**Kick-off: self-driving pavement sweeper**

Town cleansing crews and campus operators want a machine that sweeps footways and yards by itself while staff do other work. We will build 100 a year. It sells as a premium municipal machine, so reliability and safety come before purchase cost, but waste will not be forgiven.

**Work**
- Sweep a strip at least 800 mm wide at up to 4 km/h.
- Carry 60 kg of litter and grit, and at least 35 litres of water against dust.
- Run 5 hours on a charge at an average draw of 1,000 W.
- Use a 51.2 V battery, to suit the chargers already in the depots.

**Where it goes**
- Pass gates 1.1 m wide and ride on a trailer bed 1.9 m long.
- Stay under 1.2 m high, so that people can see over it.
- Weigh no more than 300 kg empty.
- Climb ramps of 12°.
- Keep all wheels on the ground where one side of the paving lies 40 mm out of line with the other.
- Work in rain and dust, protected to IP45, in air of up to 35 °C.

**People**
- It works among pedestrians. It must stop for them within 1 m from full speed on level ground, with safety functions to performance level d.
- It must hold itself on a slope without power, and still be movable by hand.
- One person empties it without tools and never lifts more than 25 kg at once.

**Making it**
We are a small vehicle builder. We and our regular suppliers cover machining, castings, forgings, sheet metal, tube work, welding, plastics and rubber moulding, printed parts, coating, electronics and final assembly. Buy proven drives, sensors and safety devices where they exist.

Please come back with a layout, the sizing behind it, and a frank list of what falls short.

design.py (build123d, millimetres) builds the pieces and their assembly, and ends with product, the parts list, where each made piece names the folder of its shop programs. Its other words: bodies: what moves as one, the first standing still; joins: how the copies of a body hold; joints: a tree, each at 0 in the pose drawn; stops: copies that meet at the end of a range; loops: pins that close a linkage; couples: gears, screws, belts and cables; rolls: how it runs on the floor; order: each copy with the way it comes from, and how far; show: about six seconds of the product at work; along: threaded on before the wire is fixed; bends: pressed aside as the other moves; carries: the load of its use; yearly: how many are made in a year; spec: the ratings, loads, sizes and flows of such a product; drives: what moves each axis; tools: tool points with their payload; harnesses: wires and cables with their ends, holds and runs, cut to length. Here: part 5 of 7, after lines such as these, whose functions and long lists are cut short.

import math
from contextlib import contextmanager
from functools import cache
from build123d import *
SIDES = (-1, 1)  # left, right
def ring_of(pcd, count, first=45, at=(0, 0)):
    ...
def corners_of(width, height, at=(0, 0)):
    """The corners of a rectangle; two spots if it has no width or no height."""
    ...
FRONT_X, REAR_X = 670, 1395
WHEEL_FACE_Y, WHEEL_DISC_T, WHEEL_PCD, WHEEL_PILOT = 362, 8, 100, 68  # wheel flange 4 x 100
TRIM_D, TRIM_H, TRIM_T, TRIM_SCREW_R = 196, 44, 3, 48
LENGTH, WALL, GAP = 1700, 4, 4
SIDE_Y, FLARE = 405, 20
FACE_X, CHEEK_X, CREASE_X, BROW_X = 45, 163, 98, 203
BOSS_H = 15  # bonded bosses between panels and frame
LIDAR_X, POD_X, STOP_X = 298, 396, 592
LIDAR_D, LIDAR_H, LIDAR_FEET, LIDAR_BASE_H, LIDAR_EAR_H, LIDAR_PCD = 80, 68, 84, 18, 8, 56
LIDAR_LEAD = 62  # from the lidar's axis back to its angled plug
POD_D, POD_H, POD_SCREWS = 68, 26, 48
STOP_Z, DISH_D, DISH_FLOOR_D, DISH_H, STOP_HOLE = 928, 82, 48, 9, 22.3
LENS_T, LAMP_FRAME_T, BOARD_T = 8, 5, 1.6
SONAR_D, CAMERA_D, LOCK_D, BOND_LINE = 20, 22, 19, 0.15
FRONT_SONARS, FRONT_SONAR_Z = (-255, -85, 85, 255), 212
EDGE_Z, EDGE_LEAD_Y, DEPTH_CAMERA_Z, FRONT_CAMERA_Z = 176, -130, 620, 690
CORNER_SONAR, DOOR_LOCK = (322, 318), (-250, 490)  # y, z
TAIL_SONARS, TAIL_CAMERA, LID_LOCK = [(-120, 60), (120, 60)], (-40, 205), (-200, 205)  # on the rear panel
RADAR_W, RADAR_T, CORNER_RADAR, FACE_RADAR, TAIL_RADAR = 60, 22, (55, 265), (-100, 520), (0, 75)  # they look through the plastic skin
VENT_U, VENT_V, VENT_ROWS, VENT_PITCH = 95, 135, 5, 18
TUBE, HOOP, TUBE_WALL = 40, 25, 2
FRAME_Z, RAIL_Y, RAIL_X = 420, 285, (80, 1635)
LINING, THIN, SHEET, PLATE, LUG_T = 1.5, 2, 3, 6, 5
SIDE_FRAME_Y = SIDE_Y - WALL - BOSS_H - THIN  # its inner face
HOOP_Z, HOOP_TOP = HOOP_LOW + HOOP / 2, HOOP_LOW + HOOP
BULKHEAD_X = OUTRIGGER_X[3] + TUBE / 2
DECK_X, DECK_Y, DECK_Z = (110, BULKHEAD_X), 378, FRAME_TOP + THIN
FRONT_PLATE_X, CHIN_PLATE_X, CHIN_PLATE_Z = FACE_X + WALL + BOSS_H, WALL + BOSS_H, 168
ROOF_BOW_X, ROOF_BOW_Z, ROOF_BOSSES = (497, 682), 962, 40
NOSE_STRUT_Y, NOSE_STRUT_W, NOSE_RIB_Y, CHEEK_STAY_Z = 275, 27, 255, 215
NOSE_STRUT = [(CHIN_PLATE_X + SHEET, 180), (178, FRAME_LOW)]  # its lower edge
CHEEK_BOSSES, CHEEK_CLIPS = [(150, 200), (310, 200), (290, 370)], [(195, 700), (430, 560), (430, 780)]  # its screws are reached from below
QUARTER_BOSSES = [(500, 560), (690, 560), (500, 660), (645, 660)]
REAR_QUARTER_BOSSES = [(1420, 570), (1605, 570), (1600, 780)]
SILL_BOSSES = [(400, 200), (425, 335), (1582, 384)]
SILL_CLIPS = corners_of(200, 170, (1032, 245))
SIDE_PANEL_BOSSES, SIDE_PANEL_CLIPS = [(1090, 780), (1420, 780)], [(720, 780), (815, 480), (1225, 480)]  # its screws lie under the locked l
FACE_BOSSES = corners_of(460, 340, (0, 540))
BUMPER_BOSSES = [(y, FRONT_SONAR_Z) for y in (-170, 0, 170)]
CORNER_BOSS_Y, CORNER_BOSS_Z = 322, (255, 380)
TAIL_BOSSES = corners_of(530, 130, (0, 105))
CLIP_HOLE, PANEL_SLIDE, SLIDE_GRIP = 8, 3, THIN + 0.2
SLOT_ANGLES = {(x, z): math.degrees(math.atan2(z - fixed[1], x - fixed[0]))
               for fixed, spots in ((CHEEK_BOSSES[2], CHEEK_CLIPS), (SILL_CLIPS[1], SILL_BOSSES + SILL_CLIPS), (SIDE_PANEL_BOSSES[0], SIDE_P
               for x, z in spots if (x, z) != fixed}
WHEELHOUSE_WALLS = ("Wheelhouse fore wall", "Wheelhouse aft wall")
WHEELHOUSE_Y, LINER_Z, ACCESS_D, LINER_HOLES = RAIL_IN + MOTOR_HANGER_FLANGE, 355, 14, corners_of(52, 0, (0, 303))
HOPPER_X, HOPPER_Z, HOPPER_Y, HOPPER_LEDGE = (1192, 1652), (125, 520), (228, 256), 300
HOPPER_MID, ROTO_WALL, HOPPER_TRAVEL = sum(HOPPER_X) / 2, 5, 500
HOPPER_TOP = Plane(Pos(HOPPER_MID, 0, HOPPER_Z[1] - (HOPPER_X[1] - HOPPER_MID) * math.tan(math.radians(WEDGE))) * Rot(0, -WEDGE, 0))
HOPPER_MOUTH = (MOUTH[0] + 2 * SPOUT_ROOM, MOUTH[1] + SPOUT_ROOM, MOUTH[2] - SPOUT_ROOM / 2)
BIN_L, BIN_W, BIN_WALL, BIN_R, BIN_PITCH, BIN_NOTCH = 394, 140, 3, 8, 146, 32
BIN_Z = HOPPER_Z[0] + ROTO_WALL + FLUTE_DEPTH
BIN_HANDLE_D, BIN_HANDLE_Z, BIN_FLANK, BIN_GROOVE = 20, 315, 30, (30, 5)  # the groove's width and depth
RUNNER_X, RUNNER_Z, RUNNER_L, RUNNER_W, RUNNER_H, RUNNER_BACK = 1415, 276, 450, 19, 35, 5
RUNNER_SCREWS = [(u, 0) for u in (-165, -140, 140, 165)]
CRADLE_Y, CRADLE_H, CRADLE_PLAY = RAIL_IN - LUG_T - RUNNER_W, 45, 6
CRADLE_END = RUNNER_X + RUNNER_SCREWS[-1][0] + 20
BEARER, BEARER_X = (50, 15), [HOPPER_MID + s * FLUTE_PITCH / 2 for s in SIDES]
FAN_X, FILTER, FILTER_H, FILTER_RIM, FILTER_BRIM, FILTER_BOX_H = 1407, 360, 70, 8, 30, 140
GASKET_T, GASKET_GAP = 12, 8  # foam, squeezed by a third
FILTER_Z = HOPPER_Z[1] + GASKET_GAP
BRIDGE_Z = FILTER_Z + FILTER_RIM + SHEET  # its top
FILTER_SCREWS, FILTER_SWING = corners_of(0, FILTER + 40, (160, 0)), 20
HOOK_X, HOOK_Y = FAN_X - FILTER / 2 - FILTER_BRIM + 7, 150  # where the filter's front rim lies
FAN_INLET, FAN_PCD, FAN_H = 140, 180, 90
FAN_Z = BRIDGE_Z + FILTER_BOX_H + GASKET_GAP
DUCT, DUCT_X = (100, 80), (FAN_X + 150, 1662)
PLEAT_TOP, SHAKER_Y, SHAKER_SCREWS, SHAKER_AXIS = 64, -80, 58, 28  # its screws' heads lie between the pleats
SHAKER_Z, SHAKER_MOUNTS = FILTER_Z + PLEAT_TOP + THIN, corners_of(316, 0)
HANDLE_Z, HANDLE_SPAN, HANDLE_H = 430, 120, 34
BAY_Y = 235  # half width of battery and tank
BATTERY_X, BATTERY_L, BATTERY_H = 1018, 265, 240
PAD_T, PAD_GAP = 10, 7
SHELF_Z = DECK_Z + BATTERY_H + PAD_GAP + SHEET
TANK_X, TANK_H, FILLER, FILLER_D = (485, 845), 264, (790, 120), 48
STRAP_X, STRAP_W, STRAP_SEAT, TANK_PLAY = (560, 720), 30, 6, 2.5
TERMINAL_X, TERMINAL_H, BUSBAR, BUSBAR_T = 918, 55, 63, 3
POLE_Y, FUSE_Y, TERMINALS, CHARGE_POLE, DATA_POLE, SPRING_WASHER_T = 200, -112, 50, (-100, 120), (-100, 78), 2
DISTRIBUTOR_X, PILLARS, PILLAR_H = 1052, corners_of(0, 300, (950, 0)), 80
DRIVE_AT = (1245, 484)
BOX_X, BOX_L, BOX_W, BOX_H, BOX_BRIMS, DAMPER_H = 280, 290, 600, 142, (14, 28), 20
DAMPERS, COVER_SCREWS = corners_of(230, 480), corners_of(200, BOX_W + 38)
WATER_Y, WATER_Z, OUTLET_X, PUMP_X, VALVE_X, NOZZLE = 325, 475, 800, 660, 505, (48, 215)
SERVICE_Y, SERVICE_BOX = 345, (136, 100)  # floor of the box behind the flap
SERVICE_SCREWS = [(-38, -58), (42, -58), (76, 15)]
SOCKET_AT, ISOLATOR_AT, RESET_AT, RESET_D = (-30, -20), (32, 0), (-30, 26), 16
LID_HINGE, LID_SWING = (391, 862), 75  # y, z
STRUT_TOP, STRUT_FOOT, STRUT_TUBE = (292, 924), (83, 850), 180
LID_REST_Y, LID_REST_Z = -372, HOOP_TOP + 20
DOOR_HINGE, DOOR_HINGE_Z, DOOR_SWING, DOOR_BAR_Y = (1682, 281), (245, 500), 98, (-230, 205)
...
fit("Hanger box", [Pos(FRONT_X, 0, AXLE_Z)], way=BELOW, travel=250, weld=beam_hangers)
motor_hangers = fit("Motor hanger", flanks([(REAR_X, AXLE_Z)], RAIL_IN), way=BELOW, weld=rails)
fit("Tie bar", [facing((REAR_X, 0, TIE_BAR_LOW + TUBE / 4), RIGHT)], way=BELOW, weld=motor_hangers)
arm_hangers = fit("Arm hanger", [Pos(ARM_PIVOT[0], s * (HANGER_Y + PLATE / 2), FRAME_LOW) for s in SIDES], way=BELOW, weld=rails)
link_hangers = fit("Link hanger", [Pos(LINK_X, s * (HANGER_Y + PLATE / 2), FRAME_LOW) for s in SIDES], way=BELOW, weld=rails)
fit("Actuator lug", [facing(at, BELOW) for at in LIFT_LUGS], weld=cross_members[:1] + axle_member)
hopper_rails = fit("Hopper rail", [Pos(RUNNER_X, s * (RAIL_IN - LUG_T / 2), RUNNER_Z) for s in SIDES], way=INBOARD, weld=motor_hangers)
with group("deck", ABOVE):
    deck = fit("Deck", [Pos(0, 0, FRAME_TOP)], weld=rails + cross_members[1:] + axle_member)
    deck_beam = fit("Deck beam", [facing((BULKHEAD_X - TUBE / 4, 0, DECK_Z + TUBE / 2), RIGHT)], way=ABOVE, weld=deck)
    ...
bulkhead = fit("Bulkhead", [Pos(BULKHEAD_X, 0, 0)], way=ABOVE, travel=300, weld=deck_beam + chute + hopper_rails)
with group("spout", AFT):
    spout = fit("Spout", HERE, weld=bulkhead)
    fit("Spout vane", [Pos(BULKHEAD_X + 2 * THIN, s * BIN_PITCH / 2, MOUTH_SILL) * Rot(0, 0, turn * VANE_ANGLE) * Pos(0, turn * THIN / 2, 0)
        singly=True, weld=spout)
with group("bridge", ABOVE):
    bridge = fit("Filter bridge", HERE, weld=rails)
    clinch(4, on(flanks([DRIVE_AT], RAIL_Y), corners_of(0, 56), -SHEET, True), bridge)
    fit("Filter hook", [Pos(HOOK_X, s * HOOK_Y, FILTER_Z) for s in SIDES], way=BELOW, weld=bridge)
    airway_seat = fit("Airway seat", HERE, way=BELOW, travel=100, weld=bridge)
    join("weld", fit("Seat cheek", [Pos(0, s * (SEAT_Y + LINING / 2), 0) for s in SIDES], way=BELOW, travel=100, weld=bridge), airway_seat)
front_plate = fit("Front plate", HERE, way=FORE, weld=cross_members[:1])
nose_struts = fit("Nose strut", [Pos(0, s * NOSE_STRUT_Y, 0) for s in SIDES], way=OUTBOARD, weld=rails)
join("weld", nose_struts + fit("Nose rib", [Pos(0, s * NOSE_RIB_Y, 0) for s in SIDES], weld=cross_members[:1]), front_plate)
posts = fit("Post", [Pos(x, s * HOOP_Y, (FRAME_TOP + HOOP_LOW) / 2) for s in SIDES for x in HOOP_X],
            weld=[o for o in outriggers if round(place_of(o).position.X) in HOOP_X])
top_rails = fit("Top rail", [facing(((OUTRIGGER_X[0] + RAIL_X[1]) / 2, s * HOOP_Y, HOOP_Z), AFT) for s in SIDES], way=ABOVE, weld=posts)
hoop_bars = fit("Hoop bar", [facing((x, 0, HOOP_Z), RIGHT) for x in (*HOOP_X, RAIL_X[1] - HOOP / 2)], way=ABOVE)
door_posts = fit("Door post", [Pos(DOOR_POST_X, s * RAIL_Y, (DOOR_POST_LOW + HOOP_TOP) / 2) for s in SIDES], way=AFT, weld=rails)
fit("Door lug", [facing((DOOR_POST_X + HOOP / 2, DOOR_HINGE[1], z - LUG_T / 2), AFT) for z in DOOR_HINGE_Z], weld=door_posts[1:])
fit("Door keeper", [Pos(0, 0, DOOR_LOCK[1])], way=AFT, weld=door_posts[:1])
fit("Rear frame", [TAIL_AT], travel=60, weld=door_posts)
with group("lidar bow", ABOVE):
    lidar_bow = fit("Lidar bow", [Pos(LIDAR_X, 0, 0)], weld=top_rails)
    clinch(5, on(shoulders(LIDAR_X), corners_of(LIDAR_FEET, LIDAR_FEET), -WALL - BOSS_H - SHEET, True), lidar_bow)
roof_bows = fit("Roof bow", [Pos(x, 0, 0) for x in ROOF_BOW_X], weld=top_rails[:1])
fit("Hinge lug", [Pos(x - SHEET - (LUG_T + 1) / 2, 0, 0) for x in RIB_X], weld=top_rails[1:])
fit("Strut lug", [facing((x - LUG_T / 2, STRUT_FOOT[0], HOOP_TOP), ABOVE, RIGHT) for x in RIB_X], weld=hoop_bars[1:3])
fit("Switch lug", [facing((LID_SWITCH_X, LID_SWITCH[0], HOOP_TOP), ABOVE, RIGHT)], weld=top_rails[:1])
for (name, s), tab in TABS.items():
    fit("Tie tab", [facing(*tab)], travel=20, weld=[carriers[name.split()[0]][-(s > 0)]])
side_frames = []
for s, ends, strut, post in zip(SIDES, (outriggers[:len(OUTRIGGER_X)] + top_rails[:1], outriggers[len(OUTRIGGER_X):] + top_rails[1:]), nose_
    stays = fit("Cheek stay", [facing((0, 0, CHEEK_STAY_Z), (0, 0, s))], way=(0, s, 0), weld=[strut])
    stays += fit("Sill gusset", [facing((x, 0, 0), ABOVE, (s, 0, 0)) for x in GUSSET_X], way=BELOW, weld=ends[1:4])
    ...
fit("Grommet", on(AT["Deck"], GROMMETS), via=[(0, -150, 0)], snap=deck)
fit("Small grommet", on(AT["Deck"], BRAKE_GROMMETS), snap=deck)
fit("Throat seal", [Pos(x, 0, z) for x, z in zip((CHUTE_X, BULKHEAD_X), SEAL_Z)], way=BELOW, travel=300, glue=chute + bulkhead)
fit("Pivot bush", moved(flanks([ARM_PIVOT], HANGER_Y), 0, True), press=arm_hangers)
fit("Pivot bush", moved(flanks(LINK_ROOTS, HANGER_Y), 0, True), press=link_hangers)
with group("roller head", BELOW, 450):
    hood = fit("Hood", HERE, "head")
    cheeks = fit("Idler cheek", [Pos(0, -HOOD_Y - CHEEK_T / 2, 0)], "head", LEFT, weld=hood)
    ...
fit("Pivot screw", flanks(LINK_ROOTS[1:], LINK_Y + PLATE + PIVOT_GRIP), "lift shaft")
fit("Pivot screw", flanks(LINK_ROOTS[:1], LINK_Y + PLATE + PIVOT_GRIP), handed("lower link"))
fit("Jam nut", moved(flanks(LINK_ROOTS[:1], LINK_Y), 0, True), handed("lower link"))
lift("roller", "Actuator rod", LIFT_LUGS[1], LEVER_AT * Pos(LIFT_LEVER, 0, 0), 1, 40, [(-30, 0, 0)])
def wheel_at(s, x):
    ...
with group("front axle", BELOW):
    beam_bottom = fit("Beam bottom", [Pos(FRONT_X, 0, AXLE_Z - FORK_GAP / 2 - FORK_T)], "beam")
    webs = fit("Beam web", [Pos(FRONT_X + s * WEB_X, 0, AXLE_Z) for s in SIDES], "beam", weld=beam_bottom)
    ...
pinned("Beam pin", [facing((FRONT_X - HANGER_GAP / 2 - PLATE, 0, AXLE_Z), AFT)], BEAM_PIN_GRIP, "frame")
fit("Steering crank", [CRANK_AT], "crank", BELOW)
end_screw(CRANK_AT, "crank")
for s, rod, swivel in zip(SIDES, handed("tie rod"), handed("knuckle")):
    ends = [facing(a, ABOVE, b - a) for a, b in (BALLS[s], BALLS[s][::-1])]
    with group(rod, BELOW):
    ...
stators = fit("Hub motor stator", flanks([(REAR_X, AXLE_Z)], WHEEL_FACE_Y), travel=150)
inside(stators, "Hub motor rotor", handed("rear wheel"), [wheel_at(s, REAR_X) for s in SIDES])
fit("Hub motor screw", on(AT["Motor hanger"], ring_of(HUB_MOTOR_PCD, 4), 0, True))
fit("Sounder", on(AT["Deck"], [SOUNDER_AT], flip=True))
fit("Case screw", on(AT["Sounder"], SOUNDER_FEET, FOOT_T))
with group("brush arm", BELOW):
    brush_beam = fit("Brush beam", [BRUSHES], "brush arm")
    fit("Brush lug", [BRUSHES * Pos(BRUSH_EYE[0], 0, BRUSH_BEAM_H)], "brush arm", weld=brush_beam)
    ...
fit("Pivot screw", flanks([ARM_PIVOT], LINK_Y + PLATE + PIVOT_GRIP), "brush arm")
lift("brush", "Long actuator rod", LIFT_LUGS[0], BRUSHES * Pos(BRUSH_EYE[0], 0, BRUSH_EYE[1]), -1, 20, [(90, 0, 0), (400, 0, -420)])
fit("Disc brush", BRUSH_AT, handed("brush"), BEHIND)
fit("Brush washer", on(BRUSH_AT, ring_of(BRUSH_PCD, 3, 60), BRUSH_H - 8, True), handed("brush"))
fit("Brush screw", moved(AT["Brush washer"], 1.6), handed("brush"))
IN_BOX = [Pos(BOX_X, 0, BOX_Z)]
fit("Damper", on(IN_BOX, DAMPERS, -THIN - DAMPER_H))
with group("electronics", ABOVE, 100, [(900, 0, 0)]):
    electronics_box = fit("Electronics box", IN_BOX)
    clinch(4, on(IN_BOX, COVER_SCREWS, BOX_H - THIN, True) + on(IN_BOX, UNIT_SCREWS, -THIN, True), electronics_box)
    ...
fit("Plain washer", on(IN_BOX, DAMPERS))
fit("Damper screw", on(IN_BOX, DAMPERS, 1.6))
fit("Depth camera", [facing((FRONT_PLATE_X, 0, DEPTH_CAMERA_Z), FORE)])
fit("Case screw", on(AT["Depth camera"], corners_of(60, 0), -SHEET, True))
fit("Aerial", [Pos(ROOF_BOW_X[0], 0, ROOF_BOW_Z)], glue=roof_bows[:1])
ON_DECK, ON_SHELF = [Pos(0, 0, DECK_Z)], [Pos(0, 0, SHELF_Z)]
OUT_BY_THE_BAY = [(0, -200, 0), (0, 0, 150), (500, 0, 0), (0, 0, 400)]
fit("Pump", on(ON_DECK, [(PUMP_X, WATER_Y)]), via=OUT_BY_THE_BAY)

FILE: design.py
fit("Water valve", on(ON_DECK, [(VALVE_X, WATER_Y)]), via=OUT_BY_THE_BAY)
fit("Unit screw", on(ON_DECK, PUMP_SCREWS, FOOT_T), travel=100, via=OUT_BY_THE_BAY)
with group("tank", ABOVE, 35, [(300, 0, 0), (0, 0, 65), (200, 0, 0)]):
    tank = fit("Tank", ON_DECK)
    fit("Tank outlet", [facing((OUTLET_X, BAY_Y, WATER_Z), RIGHT)], weld=tank)  # spin welded
    fit("Tank cap", on(ON_DECK, [FILLER], TANK_H + 18), snap=tank)
    for x, name in zip(STRAP_X, ("front strap", "rear strap")):
        with group(name, ABOVE):
            strap = fit("Tank strap", on(ON_DECK, [(x, 0)]))
            fit("Tank pad", [facing((x, s * (BAY_Y + PAD_GAP), DECK_Z + 85), (0, -s, 0), ABOVE) for s in SIDES], glue=strap)
fit("Foot screw", on(ON_DECK, FOOT_SCREWS[:4], THIN), travel=300, via=[(500, 0, 0), (0, 0, 300)])
nozzles = fit("Nozzle", [Pos(NOZZLE[0], s * NOZZLE[1], CHIN_PLATE_Z + SHEET) for s in SIDES], travel=15, via=[(0, -80, 0), (0, 0, -80)])
fit("Nozzle nut", moved(AT["Nozzle"], -SHEET, True), travel=15)
fit("Blanking plug", [AT["Nozzle"][0] * facing(*PORTS["Nozzle"]["left"][1:])], travel=15, press=nozzles[:1])  # the fitting's collet grips it

# Filter and fan over the hopper's bay
fit("Mouth gasket", [facing((BULKHEAD_X + THIN, 0, HOPPER_MOUTH[2]), AFT)], travel=80, glue=bulkhead)
fit("Traction drive", [facing((DRIVE_AT[0], s * RAIL_Y, DRIVE_AT[1]), (0, s, 0)) for s in SIDES], way=ABOVE)
fit("Unit screw", on(AT["Traction drive"], corners_of(0, 56), FOOT_T))
HOPPER_MAGNET_AT, LID_MAGNET_AT = flank(-1, HOPPER_SWITCH[0], HOPPER_Y[1], HOPPER_SWITCH[1]), facing((RIB_X[0] - SHEET, *LID_SWITCH), FORE)
fit("Guard switch", moved([HOPPER_MAGNET_AT, LID_MAGNET_AT], MAGNET_HEAD + SWITCH_GAP))
for at, near, t in ((HOPPER_MAGNET_AT, RAIL_Y - SHEET - HOPPER_Y[1], SHEET), (LID_MAGNET_AT, RIB_X[0] - SHEET - LID_SWITCH_X - LUG_T / 2, LUG_T)):
    fit("Switch nut", moved([at], near, True) + moved([at], near + t), travel=30)
FAN_AT = Pos(FAN_X, 0, FAN_Z)
with group("fan", ABOVE, 5, [(-200, 0, 0)]):
    filter_box = fit("Filter box", [Pos(FAN_X, 0, BRIDGE_Z)], glue=bridge)  # bedded in adhesive sealant
    clinch(5, on(AT["Filter box"], FILTER_SCREWS, THIN), filter_box)
    gunned("Sealant bead", on(AT["Filter box"], corners_of(FILTER + THIN, FILTER + THIN)), filter_box)
    fit("Fan gasket", moved([FAN_AT], -GASKET_GAP))
    fit("Fan spacer", on([FAN_AT], ring_of(FAN_PCD, 4), -GASKET_GAP))
    fan = fit("Fan housing", [FAN_AT])
    inside(fan, "Fan impeller", "fan")
    fit("Fan screw", on([FAN_AT], ring_of(FAN_PCD, 4), -GASKET_GAP - THIN, True))
    with group("shaker", BELOW, 150):
        fit("Shaker bar", [Pos(FAN_X, SHAKER_Y, SHAKER_Z)])
        fit("Shaker", AT["Shaker bar"][:])
        fit("Shaker screw", on(AT["Shaker"], corners_of(SHAKER_SCREWS, 0), -THIN, True))
        shaker_mounts = on([Pos(FAN_X, SHAKER_Y, BRIDGE_Z)], SHAKER_MOUNTS, FILTER_BOX_H - THIN - DAMPER_H)
        fit("Damper", shaker_mounts)
        fit("Damper nut", moved(shaker_mounts, -THIN, True))
    fit("Plain washer", moved(shaker_mounts, DAMPER_H + THIN))
    fit("Damper screw", moved(shaker_mounts, DAMPER_H + THIN + 1.6))
    fit("Exhaust duct", [facing((sum(DUCT_X) / 2, VENT_U, FAN_Z + FAN_H / 2), AFT)], glue=fan)
# With the hopper lifted off, two wing screws free the filter: it swings down on its hooks and comes out through the door
inside(fit("Filter", [Pos(FAN_X, 0, FILTER_Z)], way=tuple(Vector(AFT).rotate(Axis.Y, FILTER_SWING)), travel=200, via=[(400, 0, 0)]), "Filter seal")
ORDER[-1]["turn"] = {"at": [HOOK_X, 0, FILTER_Z], "axis": list(RIGHT), "angle": FILTER_SWING}
fit("Filter screw", on(AT["Filter"], FILTER_SCREWS, 0, True))


def bolted(lugs):
    fit("Terminal washer", lugs)
    fit("Terminal screw", moved(lugs, SPRING_WASHER_T))


# Battery and power shelf
fit("Battery", on(ON_SHELF, [(BATTERY_X, 0)]), travel=450)
with group("shelf", ABOVE, 450):
    shelf = fit("Power shelf", on(ON_DECK, [(BATTERY_X, 0)]))
    clinch(4, on(ON_SHELF, SHELF_SCREWS, -SHEET, True), shelf)
    clinch(6, on(ON_SHELF, PILLARS, -SHEET, True), shelf)
    fit("Battery pad", on(ON_SHELF, corners_of(0, 340, (BATTERY_X + 25, 0)), -SHEET, True), travel=260, glue=shelf)
fit("Foot screw", on(ON_DECK, FOOT_SCREWS[4:], SHEET))
fit("Main fuse", on(ON_SHELF, [(TERMINAL_X, FUSE_Y)]))
fit("Contactor", on(ON_SHELF, [(TERMINAL_X, 0)]))
fit("Distributor", on(ON_SHELF, [(DISTRIBUTOR_X, 0)]))
fit("Unit screw", on(ON_SHELF, SHELF_SCREWS, FOOT_T))
fit("Plain washer", on(ON_SHELF, PILLARS))
fit("Pillar", on(ON_SHELF, PILLARS, 1.6))
busbars = [Pos(TERMINAL_X, BUSBAR / 2 - POLE_Y, SHELF_Z + TERMINAL_H) * Rot(0, 0, 90), *on(ON_SHELF, corners_of(0, TERMINALS, (TERMINAL_X + BUSBAR / 2, 0)), TERMINAL_H)]
fit("Pole link", busbars[:1])
fit("Busbar", busbars[1:])
bar_ends = on(busbars, corners_of(BUSBAR, 0), BUSBAR_T)
RINGS = [Pos(TERMINAL_X, FUSE_Y + TERMINALS / 2, SHELF_Z + TERMINAL_H), bar_ends.pop(2), *on(ON_SHELF, [(TERMINAL_X, POLE_Y)], TERMINAL_H),
         *on(AT["Distributor"], DISTRIBUTOR_POSTS[2:], TERMINAL_H)]
bolted(bar_ends)

# Service box with the charge flap
with group("service box", LEFT):
    service_box = fit("Service box", [FLAP_AT])
    socket_at, isolator_at, reset_at = on([FLAP_AT], [SOCKET_AT, ISOLATOR_AT, RESET_AT], SERVICE_Y - SIDE_Y + 3)
    fit("Charge socket", [socket_at], way=BEHIND)
    fit("Isolator", [isolator_at], way=BEHIND, travel=50)
    fit("Reset switch", [reset_at], way=BEHIND)
    fit("Service nut", [socket_at, isolator_at], travel=60)
    fit("Reset nut", [reset_at], travel=60)
    fit("Flap magnet", on([FLAP_AT], [FLAP_MAGNET], -13), glue=service_box)
    with group("flap", LEFT):
        charge_flap = fit("Charge flap", [FLAP_AT], "flap")
        fit("Flap magnet", on([FLAP_AT], [FLAP_MAGNET], -9), "flap", BEHIND, glue=charge_flap)
    fit("Flap pin", [FLAP_AT * facing((FLAP_HINGE[0], s * 15, FLAP_HINGE[1]), (0, s, 0)) for s in SIDES], glue=service_box)
fit("Service screw", on([FLAP_AT], SERVICE_SCREWS, 3 - WALL - BOSS_H), travel=9, singly=True)
RINGS += on(AT["Isolator"], corners_of(0, 34), -44, True)
bolted(moved(RINGS, RING_T))


@contextmanager
def panel(piece, way, bosses=(), clips=(), t=THIN, at=Pos(), travel=40, vias=((),), sliding=()):
    """A panel gets its bosses and clips in a bonding jig, is hung on the frame, and screwed from inside; sliding numbers the bosses that lie at slots."""
    with group(piece.lower(), way):
        copy = fit(piece, [at])
        if bosses:
            fit("Panel boss", bosses, way=BEHIND, glue=copy)
        if clips:
            fit("Panel clip", clips, way=BEHIND, glue=copy, snap=[side_frames[way[1] > 0]])
        yield copy
    for k, place in enumerate(bosses):
        screw, grip = ("Sliding screw", SLIDE_GRIP) if k in sliding else ("Panel screw", t)
        fit(screw, moved([place], -BOSS_H - grip, True), travel=travel, via=vias[k % len(vias)])


def side_panel(s, piece, bosses=(), clips=(), **words):
    studs = [flank(s, x, SIDE_Y - WALL, z) * Rot(0, 0, 90 - s * SLOT_ANGLES.get((x, z), 0)) for x, z in clips]  # their prongs spring across the slots
    with panel(f"{HAND[s].title()} {piece}", (0, s, 0), [flank(s, x, SIDE_Y - WALL, z) for x, z in bosses], studs,
               sliding=[k for k, spot in enumerate(bosses) if spot in SLOT_ANGLES], **words):
        pass


def cam_lock(at, body, plug):
    inside(fit("Lock barrel", [at], body), "Lock plug", plug)
    fit("Lock nut", moved([at], -WALL, True), body)
    fit("Lock cam", [at], plug, BEHIND)
    fit("Cam washer", moved([at], -LOCK_L - CAM_T, True), plug)
    fit("Cam screw", moved([at], -LOCK_L - CAM_T - 1, True), plug)


def guard_magnet(at, wall, body, via=()):
    fit("Guard magnet", [at], body)
    fit("Switch nut", moved([at], -wall, True), body, travel=20, via=via)


def handle_screws(places):
    fit("Handle washer", places, "hopper", travel=200)
    fit("Handle screw", moved(places, 1.5), "hopper", travel=200)


# Hopper and door
LID_LOCK_AT, DOOR_LOCK_AT = TAIL_AT * Pos(*LID_LOCK), facing((LENGTH, *DOOR_LOCK), AFT, LEFT)
with group("hopper", AFT, 550):
    cradle = fit("Cradle", HERE, "hopper")
    fit("Cradle stop", [Pos(CRADLE_END, s * CRADLE_Y, HOPPER_LEDGE - CRADLE_H / 2) * Rot(90 - 90 * s, 0, 0) for s in SIDES], "hopper", AFT, weld=cradle)
    straps = fit("Bearer strap", [Pos(x, s * (CRADLE_Y - SHEET / 2), 0) for x in BEARER_X for s in SIDES], "hopper", BELOW, weld=cradle)
    bearers = fit("Cradle bearer", [facing((x, 0, HOPPER_Z[0] - BEARER[1] / 2), RIGHT) for x in BEARER_X], "hopper", BELOW, weld=straps)
    runners = fit("Runner carriage", flanks([(RUNNER_X, RUNNER_Z)], CRADLE_Y), "hopper")
    inside(runners, "Runner middle", handed("runner"), [facing((RUNNER_X, s * CRADLE_Y, RUNNER_Z), (0, s, 0)) for s in SIDES])
    inside(runners, "Runner base", places=moved(AT["Runner carriage"], RUNNER_W, True))
    fit("Carriage screw", on(AT["Runner carriage"], RUNNER_SCREWS, -SHEET, True), "hopper")
    with group("tub", ABOVE):
        hopper = fit("Hopper", HERE, "hopper", rests=cradle + bearers)
        fit("Hopper handle", [facing((HOPPER_X[1], 0, HANDLE_Z), AFT)], "hopper")
        handle_screws(on(AT["Hopper handle"], corners_of(HANDLE_SPAN, 0), -ROTO_WALL, True))
        guard_magnet(HOPPER_MAGNET_AT, ROTO_WALL, "hopper", [(0, -100, 0), (0, 0, 200)])
        inside(fit("Gasket carrier", [HOPPER_TOP.location], "hopper", clamp=hopper), "Airway gasket", "hopper")
    for k, name in enumerate(("left bin", "middle bin", "right bin"), -1):
        at = Pos(HOPPER_MID, k * BIN_PITCH, BIN_Z)
        with group(name, ABOVE, 400):
            fit("Bin", [at], "hopper", rests=hopper)
            fit("Bin handle", [at * facing((0, 0, BIN_HANDLE_Z), RIGHT)], "hopper", BELOW, via=[(-BIN_L, 0, 0)])
            handle_screws([at * flank(s, 0, BIN_W / 2 - BIN_GROOVE[1], BIN_HANDLE_Z) for s in SIDES])
fit("Runner screw", on(AT["Runner base"], RUNNER_SCREWS, -LUG_T, True), travel=150)
for piece, screws in zip(WHEELHOUSE_WALLS, (RUNNER_SCREWS[:2], RUNNER_SCREWS[2:])):
    fit("Access plug", flanks([(RUNNER_X + u, RUNNER_Z) for u, _ in screws], WHEELHOUSE_Y), travel=120, snap=names(piece))
with group("door", ABOVE, 26, [(200, 0, 0)]):
    door = fit("Rear door", HERE, "door")
    fit("Door hinge", [Pos(*DOOR_HINGE, z) for z in DOOR_HINGE_Z], "door", FORE, glue=door)
    door_bar = fit("Door bar", [facing((LENGTH - WALL - HOOP / 2, sum(DOOR_BAR_Y) / 2, DOOR_LOCK[1]), RIGHT)], "door", FORE, glue=door)
    fit("Door buffer", [facing((LENGTH - WALL - HOOP, 0, DOOR_LOCK[1]), FORE)], "door", glue=door_bar)
    cam_lock(DOOR_LOCK_AT, "door", "door lock")
fit("Hinge screw", [Pos(*DOOR_HINGE, z + 4) for z in DOOR_HINGE_Z[:1]], travel=170)
fit("Hinge screw", [Pos(*DOOR_HINGE, z + 4) for z in DOOR_HINGE_Z[1:]], travel=15)

# Covers and flanks
LAMP_BACK = -WALL - LAMP_FRAME_T
GLAND_HOLDS = {}
for entries, walls in ((ENTRIES, electronics_box), (SHAKER_ENTRY, filter_box), (LINER_ENTRIES, names("Rear arch liner"))):
    for (key, (kind, at, out)), wall in shared_out(entries.items(), walls):
        copy, = fit(kind, [facing(at, out)], travel=15, snap=[wall])
        GLAND_HOLDS[key] = {"by": copy, "after": copy, "at": vector(Vector(at) + Vector(out) * (-THIN - 2 if kind in POTTED else 1)), "along": list(out)}
        if kind in POTTED:
            gunned(POTTED[kind], moved([facing(at, out)], -THIN - 1), [copy])
fit("Cover spacer", on(IN_BOX, COVER_SCREWS, BOX_H))
with group("box cover", ABOVE, 150):
    box_cover = fit("Box cover", moved(IN_BOX, BOX_H + GASKET_GAP))
    fit("Box gasket", moved(AT["Box cover"], 0, True), glue=box_cover)
fit("Terminal cover", moved(ON_SHELF, 1.6 + PILLAR_H), way=AFT, via=[(0, 0, 200)])
fit("Cover screw", on(AT["Box cover"], COVER_SCREWS, THIN))
fit("Pillar screw", on(AT["Terminal cover"], PILLARS, SHEET))

for s in SIDES:
    with panel(f"{HAND[s].title()} rear corner", AFT, [facing((LENGTH - WALL, s * CORNER_BOSS_Y, z), AFT) for z in CORNER_BOSS_Z], t=SHEET, travel=36) as rear_corner:
        fit("Sonar", [facing((LENGTH + BOND_LINE, s * CORNER_SONAR[0], CORNER_SONAR[1]), AFT)], glue=rear_corner)
    with panel(f"{HAND[s].title()} rear quarter", (0, s, 0), [flank(s, x, SIDE_Y - WALL, z) for x, z in REAR_QUARTER_BOSSES]) as rear_quarter:
        lamp_frame = fit("Tail lamp frame", moved([tail_lamp_at(s)], LAMP_BACK), way=BEHIND, glue=rear_quarter)
        fit("Tail lamp board", moved([tail_lamp_at(s)], LAMP_BACK - BOARD_T), way=BEHIND, glue=lamp_frame)
        fit("Tail lens", moved([tail_lamp_at(s)], -WALL), glue=lamp_frame)
    side_panel(s, "sill", SILL_BOSSES, SILL_CLIPS, travel=60, vias=[[(1650 - x, 0, 0), (0, 0, -z)] * (x > REAR_X) for x, z in SILL_BOSSES])
    side_panel(s, "front quarter", QUARTER_BOSSES)
    side_panel(s, "cheek", CHEEK_BOSSES, CHEEK_CLIPS)

# Nose
with panel("Bumper", FORE, [facing((WALL, *spot), FORE) for spot in BUMPER_BOSSES], t=SHEET) as bumper:
    fit("Sonar", [facing((0, y, FRONT_SONAR_Z), FORE) for y in FRONT_SONARS], glue=bumper)
    corner_radars = [facing((CORNER_RADAR[0], s * (SIDE_Y - CREASE_X + CORNER_RADAR[0]), CORNER_RADAR[1]), (-1, s, 0), ABOVE) for s in SIDES]
    fit("Radar", moved(corner_radars, -WALL), way=BEHIND, glue=bumper)
    fit("Contact edge", [Pos(0, 0, EDGE_Z)], way=FORE, glue=bumper)
with panel("Face panel", FORE, [facing((FACE_X + WALL, *spot), FORE) for spot in FACE_BOSSES], t=SHEET, travel=60,
           vias=([(0, -170, 0), (0, 0, -400)], [(0, 0, 60), (900, 0, 0), (0, 0, 300)])) as face_panel:
    for s in SIDES:
        at, turn = headlamp_at(s), Rot(0, 90 + 90 * s, 0)
        lamp_frame = fit("Headlamp frame", [at * Pos(0, 0, -WALL - LAMP_FRAME_T / 2) * turn], way=(1, -s, 0), glue=face_panel)
        fit(f"{HAND[s].title()} headlamp board", moved([at], LAMP_BACK - BOARD_T), way=BEHIND, glue=lamp_frame)
        for piece in ("Headlamp lens", "Indicator lens"):
            fit(piece, [at * turn], way=(-1, s, 0), glue=lamp_frame)
    fit("Radar", [facing((FACE_X + WALL, *FACE_RADAR), FORE)], way=BEHIND, glue=face_panel)
    fit("Camera", [facing((FACE_X, 0, FRONT_CAMERA_Z), FORE)], glue=face_panel)
fit("Lidar spacer", on(shoulders(LIDAR_X), corners_of(LIDAR_FEET, LIDAR_FEET), -WALL - BOSS_H))
for s, at, pod_at in zip(SIDES, moved(shoulders(LIDAR_X), 1), shoulders(POD_X)):
    with group(f"{HAND[s]} lidar", axis_of(at)):
        fit("Lidar base", [at])
        lidar = fit("Lidar body", moved([at], LIDAR_BASE_H))
        inside(lidar, "Lidar window")
        inside(lidar, "Lidar cap")
        fit("Lidar screw", on([at], ring_of(LIDAR_PCD, 4), LIDAR_EAR_H, True))
    fit("Lidar base screw", on([at], corners_of(LIDAR_FEET, LIDAR_FEET), LIDAR_EAR_H))
    fit("Camera", moved([pod_at], POD_H), glue=fit("Camera pod", [pod_at]))
    fit("Pod screw", on([pod_at], corners_of(0, POD_SCREWS), -WALL, True), travel=60)

# Roof
with panel("Roof", ABOVE, on(shoulders(ROOF_BOW_X[1]), corners_of(ROOF_BOSSES, 0), -WALL), t=SHEET):
    inside(fit("Stop button", moved(shoulders(STOP_X, STOP_Z), -DISH_H), travel=50), "Stop head")
    fit("Stop nut", moved(AT["Stop button"], -WALL, True))
with panel("Aerial cover", ABOVE, on(shoulders(ROOF_BOW_X[0]), corners_of(ROOF_BOSSES, 0), -WALL), t=SHEET, travel=80):
    pass

# Lid
STRUTS = {name: x + 4 for name, x in zip(("front strut", "rear strut"), RIB_X)}
STRUT_WAY = vector((Vector(0, *STRUT_FOOT) - Vector(0, *STRUT_TOP)).normalized())
fit("Lid rest", [Pos(x - SHEET / 2, LID_REST_Y, HOOP_TOP) for x in RIB_X], glue=top_rails[:1])
with group("lid", ABOVE):
    lid = fit("Lid", HERE, "lid")
    fit("Lid rib", [Pos(x, 0, 0) for x in RIB_X], "lid", BELOW, 150, glue=lid)
    guard_magnet(LID_MAGNET_AT, SHEET, "lid")
    fit("Lid keeper", [Pos(0, LID_LOCK[0] + CAM_L - 11, 0)], "lid", BELOW, 150, glue=lid)
    inside(fit("Strut tube", [facing((x, *STRUT_TOP), AFT, STRUT_WAY) for x in STRUTS.values()], list(STRUTS), travel=20),
           "Strut rod", [f"{name} rod" for name in STRUTS])
    fit("Strut screw", [facing((x + 8, *STRUT_TOP), AFT) for x in RIB_X], "lid", travel=20)
    fit("Strut nut", [facing((x - SHEET, *STRUT_TOP), FORE) for x in RIB_X], "lid", travel=10)
for x in RIB_X:  # through the opening in the right side frame
    fit("Hinge screw", [facing((x + 0.5, *LID_HINGE), AFT)], travel=30, via=[(0, -60, 0), (0, 0, -150), (1200 - x, 0, 0)])
    fit("Strut screw", [facing((x + 8, *STRUT_FOOT), AFT)], travel=25, via=[(0, 240, 0), (0, 0, -140), (1200 - x, 0, 0)])

# Rear panel, side panels and wheels
with panel("Rear panel", axis_of(TAIL_AT), on([TAIL_AT], TAIL_BOSSES, -WALL), t=SHEET, at=TAIL_AT, travel=450) as rear_panel:
    fit("Sonar", on([TAIL_AT], TAIL_SONARS), glue=rear_panel)
    fit("Camera", on([TAIL_AT], [TAIL_CAMERA]), glue=rear_panel)
    fit("Radar", on([TAIL_AT], [TAIL_RADAR], -WALL), way=BEHIND, glue=rear_panel)
    cam_lock(LID_LOCK_AT, "frame", "lid lock")
for s in SIDES:
    side_panel(s, "side panel", SIDE_PANEL_BOSSES, SIDE_PANEL_CLIPS, travel=66,  # its screws are driven with the lid open
               vias=[[(1520 - x, 0, 0), (0, 0, 380 - z), (130, 0, 0), (0, 0, -380)] for x, z in SIDE_PANEL_BOSSES])
    for x, wheel in ((FRONT_X, f"{HAND[s]} front wheel"), (REAR_X, f"{HAND[s]} rear wheel")):
        at = [wheel_at(s, x)]
        inside(fit("Rim", at, wheel, travel=150), "Tyre", wheel)
        fit("Wheel bolt", on(at, ring_of(WHEEL_PCD, 4), WHEEL_DISC_T), wheel)
        fit("Trim cross", moved(at, TRIM_H), wheel, glue=fit("Wheel trim", at, wheel))
        fit("Trim screw", on(at, ring_of(2 * TRIM_SCREW_R, 4, 0), WHEEL_DISC_T + TRIM_T), wheel, travel=50)


# ---------------------------------------------------------------- wiring and hoses
# 51.2 V, 80 A: battery > fuse > isolator > contactor > distributor. Its fused ways carry supply, CAN and the safe-torque-off line (STO) to the drivers: traction
#   (2 x 20 A; these also feed each hub motor's brake and encoder), roller and fan (2 x 15 A), steering and brushes (3 x 5 A). The converter's way (7.5 A) lies
#   before the contactor. Nothing carries over 60 V and the charger stands outside, so there is no protective earth.
# Charging, 20 A: the socket is dead until the charger's plug bridges its pilot pair. The battery then opens its interlock contact, which stops the robot, and
#   switches on its charge port (20 A fuse). It reports charge, temperature and faults over CAN.
# 24 V, 8 A: converter > switch board > 6.3 A fuse > safety relay's contacts > lift actuators, pump, valve and shaker; and > 4 A fuse > lamps, sounder, box fan and
#   safety relay > radars and front brakes. The switch board reads the actuators' potentiometers and the tank's dry-run switch. The sounder warns for 2 s before
#   each start and while the robot turns or reverses; each tail lamp has its own switch, and flashes with the indicator of its side.
# 12 V, 6 A: converter > computer > lidars, cameras and aerial; and > controller board (1 A fuse) > sonars.
# CAN: computer > controller board > switch board > distributor's hub. The bus ends in 120 ohms on the controller board and in the hub; no other node terminates it.
# Stop buttons, contact edge, charge interlock and the guard switches of lid and hopper > safety relay. It cuts the 48 V drives in two ways (the contactor, watched
#   by its mirror contact, and STO), cuts the 24 V drives, and all four spring brakes close. It reports the cause over CAN and stays off until the reset key
#   is turned; ENABLE only parks and starts the robot. The brakes' hand releases let it be pushed without power.
# A latched release opens its switch: those in front lie on the relay's inputs, those behind on their drives' safe inputs, which reach it by CANopen Safety.
#   The relay can't be reset, and the robot can't drive, until all four levers are back.
# Four safety radars > safety relay. They look ahead, out of both front corners and astern, and stop the robot before it touches anyone whom they see; it may go on once their
#   fields are clear. Lidars and sonars slow it to 0.2 m/s near anything, and on slopes it goes down at 1 m/s. The contact edge only feels for low things that all of these miss.

SONAR_NETS = ["+12V_F", "GND", "SONAR_A", "SONAR_B"]
RADAR_NETS = ["+24V", "GND", "RADAR_H", "RADAR_L"]
FRONT_OUTPUTS = ["BRUSH_A", "BRUSH_B", "+3V3", "GND", "BRUSH_AT", "+24V", "HEAD", "LEFT", "+24V", "HEAD", "RIGHT", "+24V", "SOUNDER"]
LEFT_OUTPUTS = ["ROLLER_A", "ROLLER_B", "+3V3", "GND", "ROLLER_AT", "+24V", "TAIL_L", "+24V_M", "SHAKER"]
RIGHT_OUTPUTS = ["+24V", "TAIL_R", "+24V_M", "PUMP", "+24V_M", "VALVE", "CANH", "CANL", "GND", "STO", "DRY", "GND"]
RELAY_WIRES = [("+24V_F", "AWG20 red", 2.5)] * 2 + [("+24V", "AWG22 orange", 2.4), ("CANH", "AWG24 yellow", 0.05), ("CANL", "AWG24 green", 0.05)] \
    + [("+24V_M", "AWG20 brown", 2.5)] * 2 + [("GND", "AWG22 black", 2.4), ("ENABLE", "AWG24 white", 0.05), ("STO", "AWG24 blue", 0.1)]
# Pins of standard sockets, in the order of a cable's nets
SUPPLY_PINS, CONTACT_PINS = (1, 3, 2, 4), (1, 4)  # IEC 60947-5-2: plus, 0 V, then the signals; a two-wire contact
CAN_PINS, BATTERY_PINS = (4, 5, 3, 2), (4, 5, 6, 7)  # CiA 303-1: high, low, ground, plus; the battery's interlock follows its bus
CORE_COLOURS = ["brown", "blue", "white", "black", "grey", "pink", "green", "yellow"]
HARNESSES = []


def end(copy, by, at, out, **more):
    place = place_of(copy)
    return {"on": copy, "by": by, "at": vector((place * Pos(at)).position), "out": vector((place * Pos(Vector(out).normalized())).position - place.position), **more}


def port(copy, name, **more):
    return end(copy, *PORTS[copy.rsplit("-", 1)[0]][name], keyed="coded insert", **more)


def header(board, number):
    return {"board": f"{board} board-1", "ref": f"J{number}", "keyed": "colour of the housing"}


def sonar(number):
    return end(f"Sonar-{number}", "M8 4", (0, 0, -SENSOR_L), BELOW)


def radar(number, **more):
    return end(f"Radar-{number}", "M8 4", (0, 0, -RADAR_T), BELOW, keyed="yellow sleeve", **more)


def camera(number):
    return end(f"Camera-{number}", "SMA", (0, 0, -SENSOR_L), BELOW)


def inline(at, out, mate):
    return {"by": "M8 3", "at": vector(at), "out": list(out), "mates": mate}


def lug_on(copy, place, out):
    return {"on": copy, "by": "ring M8", "at": vector(place.position), "out": vector(Vector(out).normalized()), "row": axis_of(place)}


def ties(s):
    """Where a bundle can be tied on one side: copy, point on it, way off its face, the cable's way."""
    k = 1 + (s > 0)
    strut_foot, strut_top = (Vector(x, s * NOSE_STRUT_Y, z) for x, z in NOSE_STRUT)
    strut_way = (strut_top - strut_foot).normalized()
    return {**{name: (f"Side frame-{k}", (x, s * SIDE_FRAME_Y, z), (0, -s, 0), AFT) for name, (x, z, _) in SIDE_TIES.items()},
            **{name: ("Front plate-1", (FRONT_PLATE_X + SHEET, y, z), AFT, ABOVE if a else RIGHT) for name, (y, z, a) in CHIN_TIES.items()},
            "strut": (f"Nose strut-{k}", (strut_foot + strut_top) / 2, strut_way.rotate(Axis.Y, 90), strut_way),
            "bridge": ("Filter bridge-1", (*BRIDGE_TIE[:2], BRIDGE_Z), ABOVE, AFT),
            **{name: ("Deck-1", (x, s * y, DECK_Z), ABOVE, AFT) for name, (x, y, _) in DECK_TIES.items()},
            **{name: (tab, Vector(foot) + Vector(off) * TIE_TAB_H, off, along)
               for tab, ((name, side), (foot, off, along)) in zip(names("Tie tab"), TABS.items()) if side != -s}}


def cable(kind, d, start, finish, nets="", amps=0.1, pin=1, hybrid=False, to=range(1, 9)):
    """Its cores begin at a pin of the first end, and go to the listed pins of the other. A hybrid has thin signal cores after its power pair."""
    nets = nets.split() if isinstance(nets, str) else nets
    cores = [[net, str(pin + k), str(to[k]), *([f"{CORE_COLOURS[k]} 0.25 mm2", 0.05] if hybrid and k > 1 else [CORE_COLOURS[k], amps])] for k, net in enumerate(nets)]
    return {"kind": kind, "d": d, "from": start, "to": finish, **({"cores": cores} if cores else {"amps": amps})}


def sensor_cable(start, finish, nets, pin=1):
    return cable("4x0.25 screened cable" if nets is RADAR_NETS else "4x0.14 screened cable", 4.4, start, finish, nets, pin=pin, to=SUPPLY_PINS)


def two_channels(name):
    return [f"{name}{channel}_{way}" for channel in (1, 2) for way in ("OUT", "IN")]


def harness(name, after, ends, runs, cables=(), wires=(), s=1, radius=4, fork=None, trunk=()):
    """In the runs, y of a point counts toward side s; radius is the bundle's at its ties; the trunk is a run in braided sleeving."""
    runs = [*runs, trunk] if trunk else runs
    used, spots = {stop for run in runs for stop in run}, ties(s) | {f"far {name}": spot for name, spot in ties(-s).items()}
    holds = {key: {"tie": copy, "at": vector(Vector(at) + Vector(off) * (5 if trunk and key not in trunk else radius)), "along": vector(along)}
             for key, (copy, at, off, along) in spots.items() if key in used and key not in ends}
    holds |= {key: hold for (entry, side), hold in GLAND_HOLDS.items() if (key := entry if side == s else f"far {entry}") in used}
    holds |= {"fork": {"at": vector(fork[0]), "along": vector(fork[1])}} if fork else {}
    runs = [[[stop[0], s * stop[1], stop[2]] if isinstance(stop, tuple) else stop for stop in run] for run in runs]
    if trunk:
        runs[-1] = {"via": runs[-1], "cover": "braid"}
    HARNESSES.append({"name": name, "after": after, "ends": ends, "holds": holds, "runs": runs, "cables": list(cables), "wires": list(wires)})


def drive_cable(mm2, d, amps, start="way", finish="driver"):
    return cable(f"2x{mm2} screened robot cable", d, start, finish, "+48V GND CANH CANL STO", amps, hybrid=True)


def way_of(name):
    return port("Distributor-1", name)


# Battery leads
harness("Battery leads", "Service screw-3",
        {"fuse": lug_on("Main fuse-1", RINGS[0], (-1, -1, 0)), "contactor": lug_on("Terminal screw-7", RINGS[1], (-2, -1, 0)),
         "in": lug_on("Isolator-1", RINGS[4], AFT), "out": lug_on("Isolator-1", RINGS[5], AFT),
         "socket": port("Charge socket-1", "lead"), "charge": port("Battery-1", "charge")},
        [["in", 320, (760, -300, 785), "bay 1", 175, (850, -135, 775), "fuse"], ["out", 315, (760, -300, 805), "bay 1", 230, (840, -90, 775), "contactor"],
         ["socket", 425, (570, -245, 750), (760, -280, 805), "bay 1", 200, "bay 2", 215, (835, 60, 798), (885, 105, 800), "charge"]],
        [cable("2x4 cable", 9.8, "socket", "charge", "CHARGE GND PILOT_OUT PILOT_IN", 20, hybrid=True)],
        [["FUSED", "fuse.1", "in.1", "25 mm2 red flex", 60], ["+48V", "out.1", "contactor.1", "25 mm2 red flex", 60]], radius=7)
harness("Minus lead", "Service screw-3", {"pole": lug_on("Battery-1", RINGS[2], AFT), "post": lug_on("Distributor-1", RINGS[3], RIGHT)},
        [["pole", 145, "post"]], wires=[["GND", "pole.1", "post.1", "25 mm2 black flex", 60]])

# Drives
for k, s in enumerate(SIDES, 1):
    side = HAND[s]
    harness(f"{side.title()} brush cable", "Busbar-2", {"way": way_of(f"{side} brush"), "driver": port(f"Brush motor-{k}", "bus")},
            [["way", 435, (984, 290, 670), (975, 340, 510), "deck", 170, "power 2", 170, "power 1", 465, (460, 352, 480), (385, 345, 442), (395, 310, 320), "driver"]],
            [drive_cable(0.75, 6.9, 2.5)], s=s)
    harness(f"{side.title()} drive cable", "Busbar-2", {"way": way_of(f"{side} drive"), "driver": port(f"Traction drive-{k}", "supply")},
            [["way", 375, (1105, 280, 670), (1055, 305, 555), "driver"]], [drive_cable(4, 11.6, 16)], s=s)
    cores = [("U", "brown 2.5", 14), ("V", "black 2.5", 14), ("W", "grey 2.5", 14), ("BRAKE+", "red 0.5", 0.5), ("BRAKE-", "blue 0.5", 0.5)]
    harness(f"{side.title()} motor lead", "Unit screw-8", {"drive": port(f"Traction drive-{k}", "motor"), "motor": port(f"Hub motor stator-{k}", "lead")},
            [["drive", 167, "motor entry", 140, "motor"]],
            [cable("3x2.5 screened servo cable", 10, "drive", "motor")  # pin 3 of an M23 power plug is the earth contact, and takes the screen
             | {"cores": [[net, str(pin), str(n), f"{wire} mm2", amps] for n, (pin, (net, wire, amps)) in enumerate(zip((1, 2, 6, 4, 5), cores), 1)]}], s=s)
    harness(f"{side.title()} feedback lead", "Unit screw-8", {"drive": port(f"Traction drive-{k}", "feedback"), "motor": port(f"Hub motor stator-{k}", "feedback")},
            [["drive", 165, (1388, 328, 440), "feedback entry", 145, "motor"]],
            [cable("8x0.14 screened twisted-pair cable", 6, "drive", "motor", "+5V GND CLOCK+ CLOCK- DATA+ DATA- LEVER_OUT LEVER_IN")], s=s)
harness("Chassis loom", "Busbar-2",
        {"way 1": way_of("steering"), "way 2": way_of("roller"), "servo": port("Steering servo-1", "bus"), "roller": port("Roller motor-1", "bus")},
        [["way 1", 520, (1025, -300, 660), (1000, -347, 442), "rail", 250, (915, -170, 360), "servo"],
         ["way 2", 530, (1055, -300, 660), (1010, -347, 442), "rail", 365, (940, -130, 395), "roller"]],
        [drive_cable(0.75, 6.9, 3.5, "way 1", "servo"), drive_cable(2.5, 10.1, 11, "way 2", "roller")], radius=7)
harness("Fan cable", "Busbar-2", {"way": way_of("fan"), "driver": port("Fan housing-1", "bus")}, [["way", 230, (1172, 0, 864), "driver"]], [drive_cable(2.5, 10.1, 11)])

# Inside the electronics box
harness("12 V loom", "Damper screw-4", {"converter": port("Converter-1", "12 V"), "computer": port("Computer-1", "control"), "controller": header("Controller", 1)},
        [["converter", 190, "fork", 60, "computer"], ["fork", 170, (285, -100, 560), "controller"]], fork=((240, -30, 572), RIGHT),
        wires=[[net, f"converter.{a}", b, f"AWG20 {colour}", amps] for net, colour, pins in (("+12V", "red", (1, 2, 3)), ("GND", "black", (4, 5, 6)))
               for a, b, amps in zip(pins, (f"computer.{pins[0]}", f"computer.{pins[1]}", f"controller.{1 + (net == 'GND')}"), (2.7, 2.7, 0.3))]
        + [["CANH", "computer.3", "controller.3", "AWG24 yellow", 0.05], ["CANL", "computer.6", "controller.4", "AWG24 green", 0.05]])
harness("24 V loom", "Damper screw-4", {"converter": port("Converter-1", "24 V"), "board": header("Switch", 1)}, [["converter", 140, (272, 135, 550), "board"]],
        wires=[[net, f"converter.{n}", f"board.{n}", f"AWG20 {colour}", 3.6] for n, (net, colour) in enumerate([("VIN", "red")] * 2 + [("GND", "black")] * 2, 1)])
harness("Bus link", "Damper screw-4", {"controller": header("Controller", 5), "board": header("Switch", 2)},
        [["controller", 290, (355, 0, 550), "board"]], [cable("3x0.25 screened cable", 4.8, "controller", "board", "CANH CANL GND")])
harness("Box fan lead", "Damper screw-4", {"board": header("Switch", 8), "fan": port("Box fan-1", "lead")},
        [["board", 200, (255, 185, 555), "fan"]], wires=[["+24V", "board.1", "fan.1", "AWG22 red", 0.1], ["GND", "board.2", "fan.2", "AWG22 black", 0.1]])
harness("Relay supply", "Damper screw-4", {"board": header("Switch", 6), "relay": port("Safety relay-1", "supply")},
        [], trunk=["board", 355, (325, 60, 560), (275, -90, 580), "relay"],
        wires=[[net, f"board.{n}", f"relay.{n}", *wire] for n, (net, *wire) in enumerate(RELAY_WIRES, 1)])

# To the roof and to the tail
LAST, LATER = "Hinge screw-2", {"after": "Pod screw-4"}  # the looms are laid before the panels go on; the roof is still open later

for k, s in enumerate(SIDES, 1):
    side = HAND[s]
    ends = {"net": port("Computer-1", f"{side} lidar"), "video": port("Computer-1", f"{side} camera"),
            "relay": port("Safety relay-1", f"{side} stop"), "camera": camera(k + 1) | LATER,
            "lidar": end(f"Lidar body-{k}", "M12 8", (LIDAR_LEAD, 0, -LIDAR_BASE_H - 8), BELOW) | LATER, "stop": end(f"Stop button-{k}", "M12 4", (0, 0, -42), BELOW)}
    runs = [["net", 60, "roof entry"], ["video", 100, "roof entry"], ["hoop 2", 205, (400, 255, 820), "lidar"],
            ["hoop 2", 220, (425, 260, 815), "camera"], ["hoop 2", 200, (540, 245, 805), "stop"]]
    cables = [cable("Cat6", 6, "net", "lidar", amps=0.7), cable("coax", 3, "video", "camera"),
              cable("4x0.25 cable", 4.6, "relay", "stop", two_channels("STOP"))]
    if s < 0:
        ends |= {"lid": end("Guard switch-2", "lead", (0, 0, 45), ABOVE), "coil": port("Contactor-1", "coil"), "battery": port("Battery-1", "data"),
                 "reset": port("Reset switch-1", "lead")}
        runs += [["relay", 305, (275, 140, 580), (360, 60, 545), "roof entry"], ["hoop 2", 320, (600, 295, 805), "eaves", 165, (742, 354, 815), (765, 360, 860), "lid"],
                 ["eaves", 240, (790, 335, 815), "bay 3", 165, "bay 4", 160, (892, 15, 825), "coil"], ["bay 4", 290, (900, -50, 845), "battery"], ["hoop 2", 135, "reset"]]
        cables += [cable("4x0.25 cable", 4.6, "relay", "lid", two_channels("LID"), pin=5),
                   cable("4x0.25 cable", 4.6, "relay", "coil", "COIL GND MIRROR_OUT MIRROR_IN", 0.2, 9, to=SUPPLY_PINS),
                   cable("4x0.14 screened cable", 4.4, "relay", "battery", "CANH CANL PLUGGED_OUT PLUGGED_IN", pin=13, to=BATTERY_PINS),
                   cable("2x0.25 cable", 4.2, "relay", "reset", "RESET_OUT RESET_IN", pin=17)]
    else:
        runs += [["relay", 390, (205, -60, 575), (350, 35, 545), "roof entry"]]
        for name, x in (("satellite", -7), ("mobile", 7)):
            ends |= {name: port("Computer-1", name), f"{name} aerial": end("Aerial-1", "SMA", (x, 0, -12), BELOW, keyed="coloured sleeve")}
            runs += [[name, 100, "roof entry"], ["hoop 1", 230, (ROOF_BOW_X[0] + x, 50, 815), f"{name} aerial"]]
            cables += [cable("coax", 3, name, f"{name} aerial")]
    harness(f"{side.title()} roof loom", LAST, ends, runs, cables, s=s, radius=6, trunk=["roof entry", 355, (472, 42, 560), (465, 50, 730), "hoop 1", 93, "hoop 2"])

    ends = {"sonars": header("Controller", k + 2), "outputs": header("Switch", k + 3), "corner": sonar(k),
            "panel": sonar(k + 6), "lamp": {"board": f"Tail lamp board-{k}", "ref": "J1"}}
    runs = [["tail", 180, (1610, 340, 525), "door post", 195, (1605, 170, 605), "panel"],
            ["tail", 195, (1605, 335, 410), (1605, 325, 345), "corner"], ["tail", 230, (1610, 350, 520), (1620, 340, 600), "lamp"]]
    cables = [sensor_cable("sonars", "corner", SONAR_NETS), sensor_cable("sonars", "panel", SONAR_NETS, 5),
              cable("2x0.25 cable", 4.2, "outputs", "lamp", f"+24V TAIL_{side[0].upper()}>TAIL", pin=6 if s < 0 else 1)]
    if s < 0:
        ends |= {"video": port("Computer-1", "rear camera"), "camera": camera(4), "relay": port("Safety relay-1", "hopper"),
                 "guard": end("Guard switch-1", "lead", (0, 0, 45), ABOVE), "radar": radar(4),
                 "actuator": port("Actuator-1", "lead"), "shaker": inline(SHAKER_PLUG, FORE, "Shaker lead.plug")}
        runs += [["sonars", 165, (368, 215, 540), "tail entry"], ["outputs", 575, (375, -90, 570), (365, 200, 565), "tail entry"],
                 ["video", 260, (390, 110, 510), (390, 235, 510), "tail entry"],
                 ["relay", 275, (250, 215, 570), (330, 255, 550), "tail entry"], ["loom 1", 340, (760, 345, 490), (775, 335, 442), (730, 270, 360), "actuator"],
                 ["loom 3", 255, (1185, 345, 535), (1245, 268, 552), "bridge", 41, "shaker"],
                 ["loom 5", 135, "guard"], ["door post", 340, (1610, 200, 640), (1620, 70, 750), "camera"],
                 ["door post", 345, (1615, 200, 645), (1605, 60, 655), "radar"]]
        cables += [cable("coax", 3, "video", "camera"), cable("4x0.25 cable", 4.6, "relay", "guard", two_channels("HOPPER")), sensor_cable("relay", "radar", RADAR_NETS, 5),
                   cable("2x0.5 robot cable", 5.8, "outputs", "actuator", LEFT_OUTPUTS[:5], 1.5, hybrid=True),
                   cable("2x0.5 cable", 4.5, "outputs", "shaker", LEFT_OUTPUTS[7:], 0.9, 8, to=SUPPLY_PINS)]
    else:
        ends |= {"converter": port("Converter-1", "in"), "supply": way_of("supply"), "bus": way_of("bus"),
                 "pump": port("Pump-1", "power"), "valve": port("Water valve-1", "power"), "dry": port("Tank outlet-1", "sensor")}
        runs += [["sonars", 555, (385, -90, 585), (375, 200, 575), "tail entry"], ["outputs", 145, (370, 245, 535), "tail entry"],
                 ["converter", 235, (285, 235, 555), "tail entry"], ["loom 1", 225, (770, 355, 545), (795, 305, 575), "dry"],
                 ["tail entry", 185, (475, 280, 560), (495, 312, 590), "valve"], ["loom 1", 180, (655, 365, 545), (640, 338, 575), "pump"],
                 ["loom 2", 400, (1030, 350, 580), (1030, 250, 708), "supply"], ["loom 2", 420, (1045, 360, 580), (1070, 250, 708), "bus"]]
        cables += [cable("2x0.75 cable", 5.6, "converter", "supply", "+48V GND", 4.5, to=SUPPLY_PINS),
                   cable("4x0.14 screened cable", 4.4, "outputs", "bus", RIGHT_OUTPUTS[6:10], pin=7, to=CAN_PINS),
                   cable("2x0.25 cable", 4.2, "outputs", "dry", RIGHT_OUTPUTS[10:], pin=11, to=CONTACT_PINS),
                   cable("2x0.5 cable", 5, "outputs", "pump", RIGHT_OUTPUTS[2:4], 0.9, 3, to=SUPPLY_PINS),
                   cable("2x0.5 cable", 5, "outputs", "valve", RIGHT_OUTPUTS[4:6], 0.2, 5, to=SUPPLY_PINS)]
    harness(f"{side.title()} tail loom", LAST, ends, runs, cables, s=s, radius=7.5,
            trunk=["tail entry", 310, (565, 325, 505), "loom 1", 280, (860, 350, LOOM_Z), "loom 2", 155, "loom 3", 155, "loom 4", 155, "loom 5", 170, "tail"])

harness("Shaker lead", "Exhaust duct-1", {"shaker": port("Shaker-1", "power"), "plug": inline(SHAKER_PLUG, AFT, "Left tail loom.shaker") | {"after": LAST}},
        [["shaker", 61, "shaker entry", 175, (1415, 235, 620), (1440, 262, 575), "plug"]],
        [cable("2x0.5 cable", 4.5, "shaker", "plug", LEFT_OUTPUTS[7:], 0.9, to=SUPPLY_PINS)], s=-1)
harness("Brake loom", LAST, {"relay": port("Safety relay-1", "brakes"), **{HAND[s]: port(f"Brake stator-{k}", "coil") for k, s in enumerate(SIDES, 1)}},
        [["relay", 32, "fork"],
         ["fork", 295, (200, -205, 580), (260, -255, 590), (350, -255, 580), "far brake entry", 365, (420, -335, 570), (530, -275, 470), (605, -255, 470), "far axle", 255, (625, -215, 290), "left"],
         ["fork", 560, (180, -60, 585), (330, 220, 590), "brake entry", 365, (420, 335, 570), (530, 275, 470), (605, 255, 470), "axle", 255, (625, 215, 290), "right"]],
        [cable("4x0.25 robot cable", 4.5, "relay", HAND[s], "RELEASE GND LEVER_OUT LEVER_IN", 0.85, 3 + 2 * s, True, SUPPLY_PINS) for s in SIDES],
        radius=2.5, fork=((195, -160, 552), ABOVE))
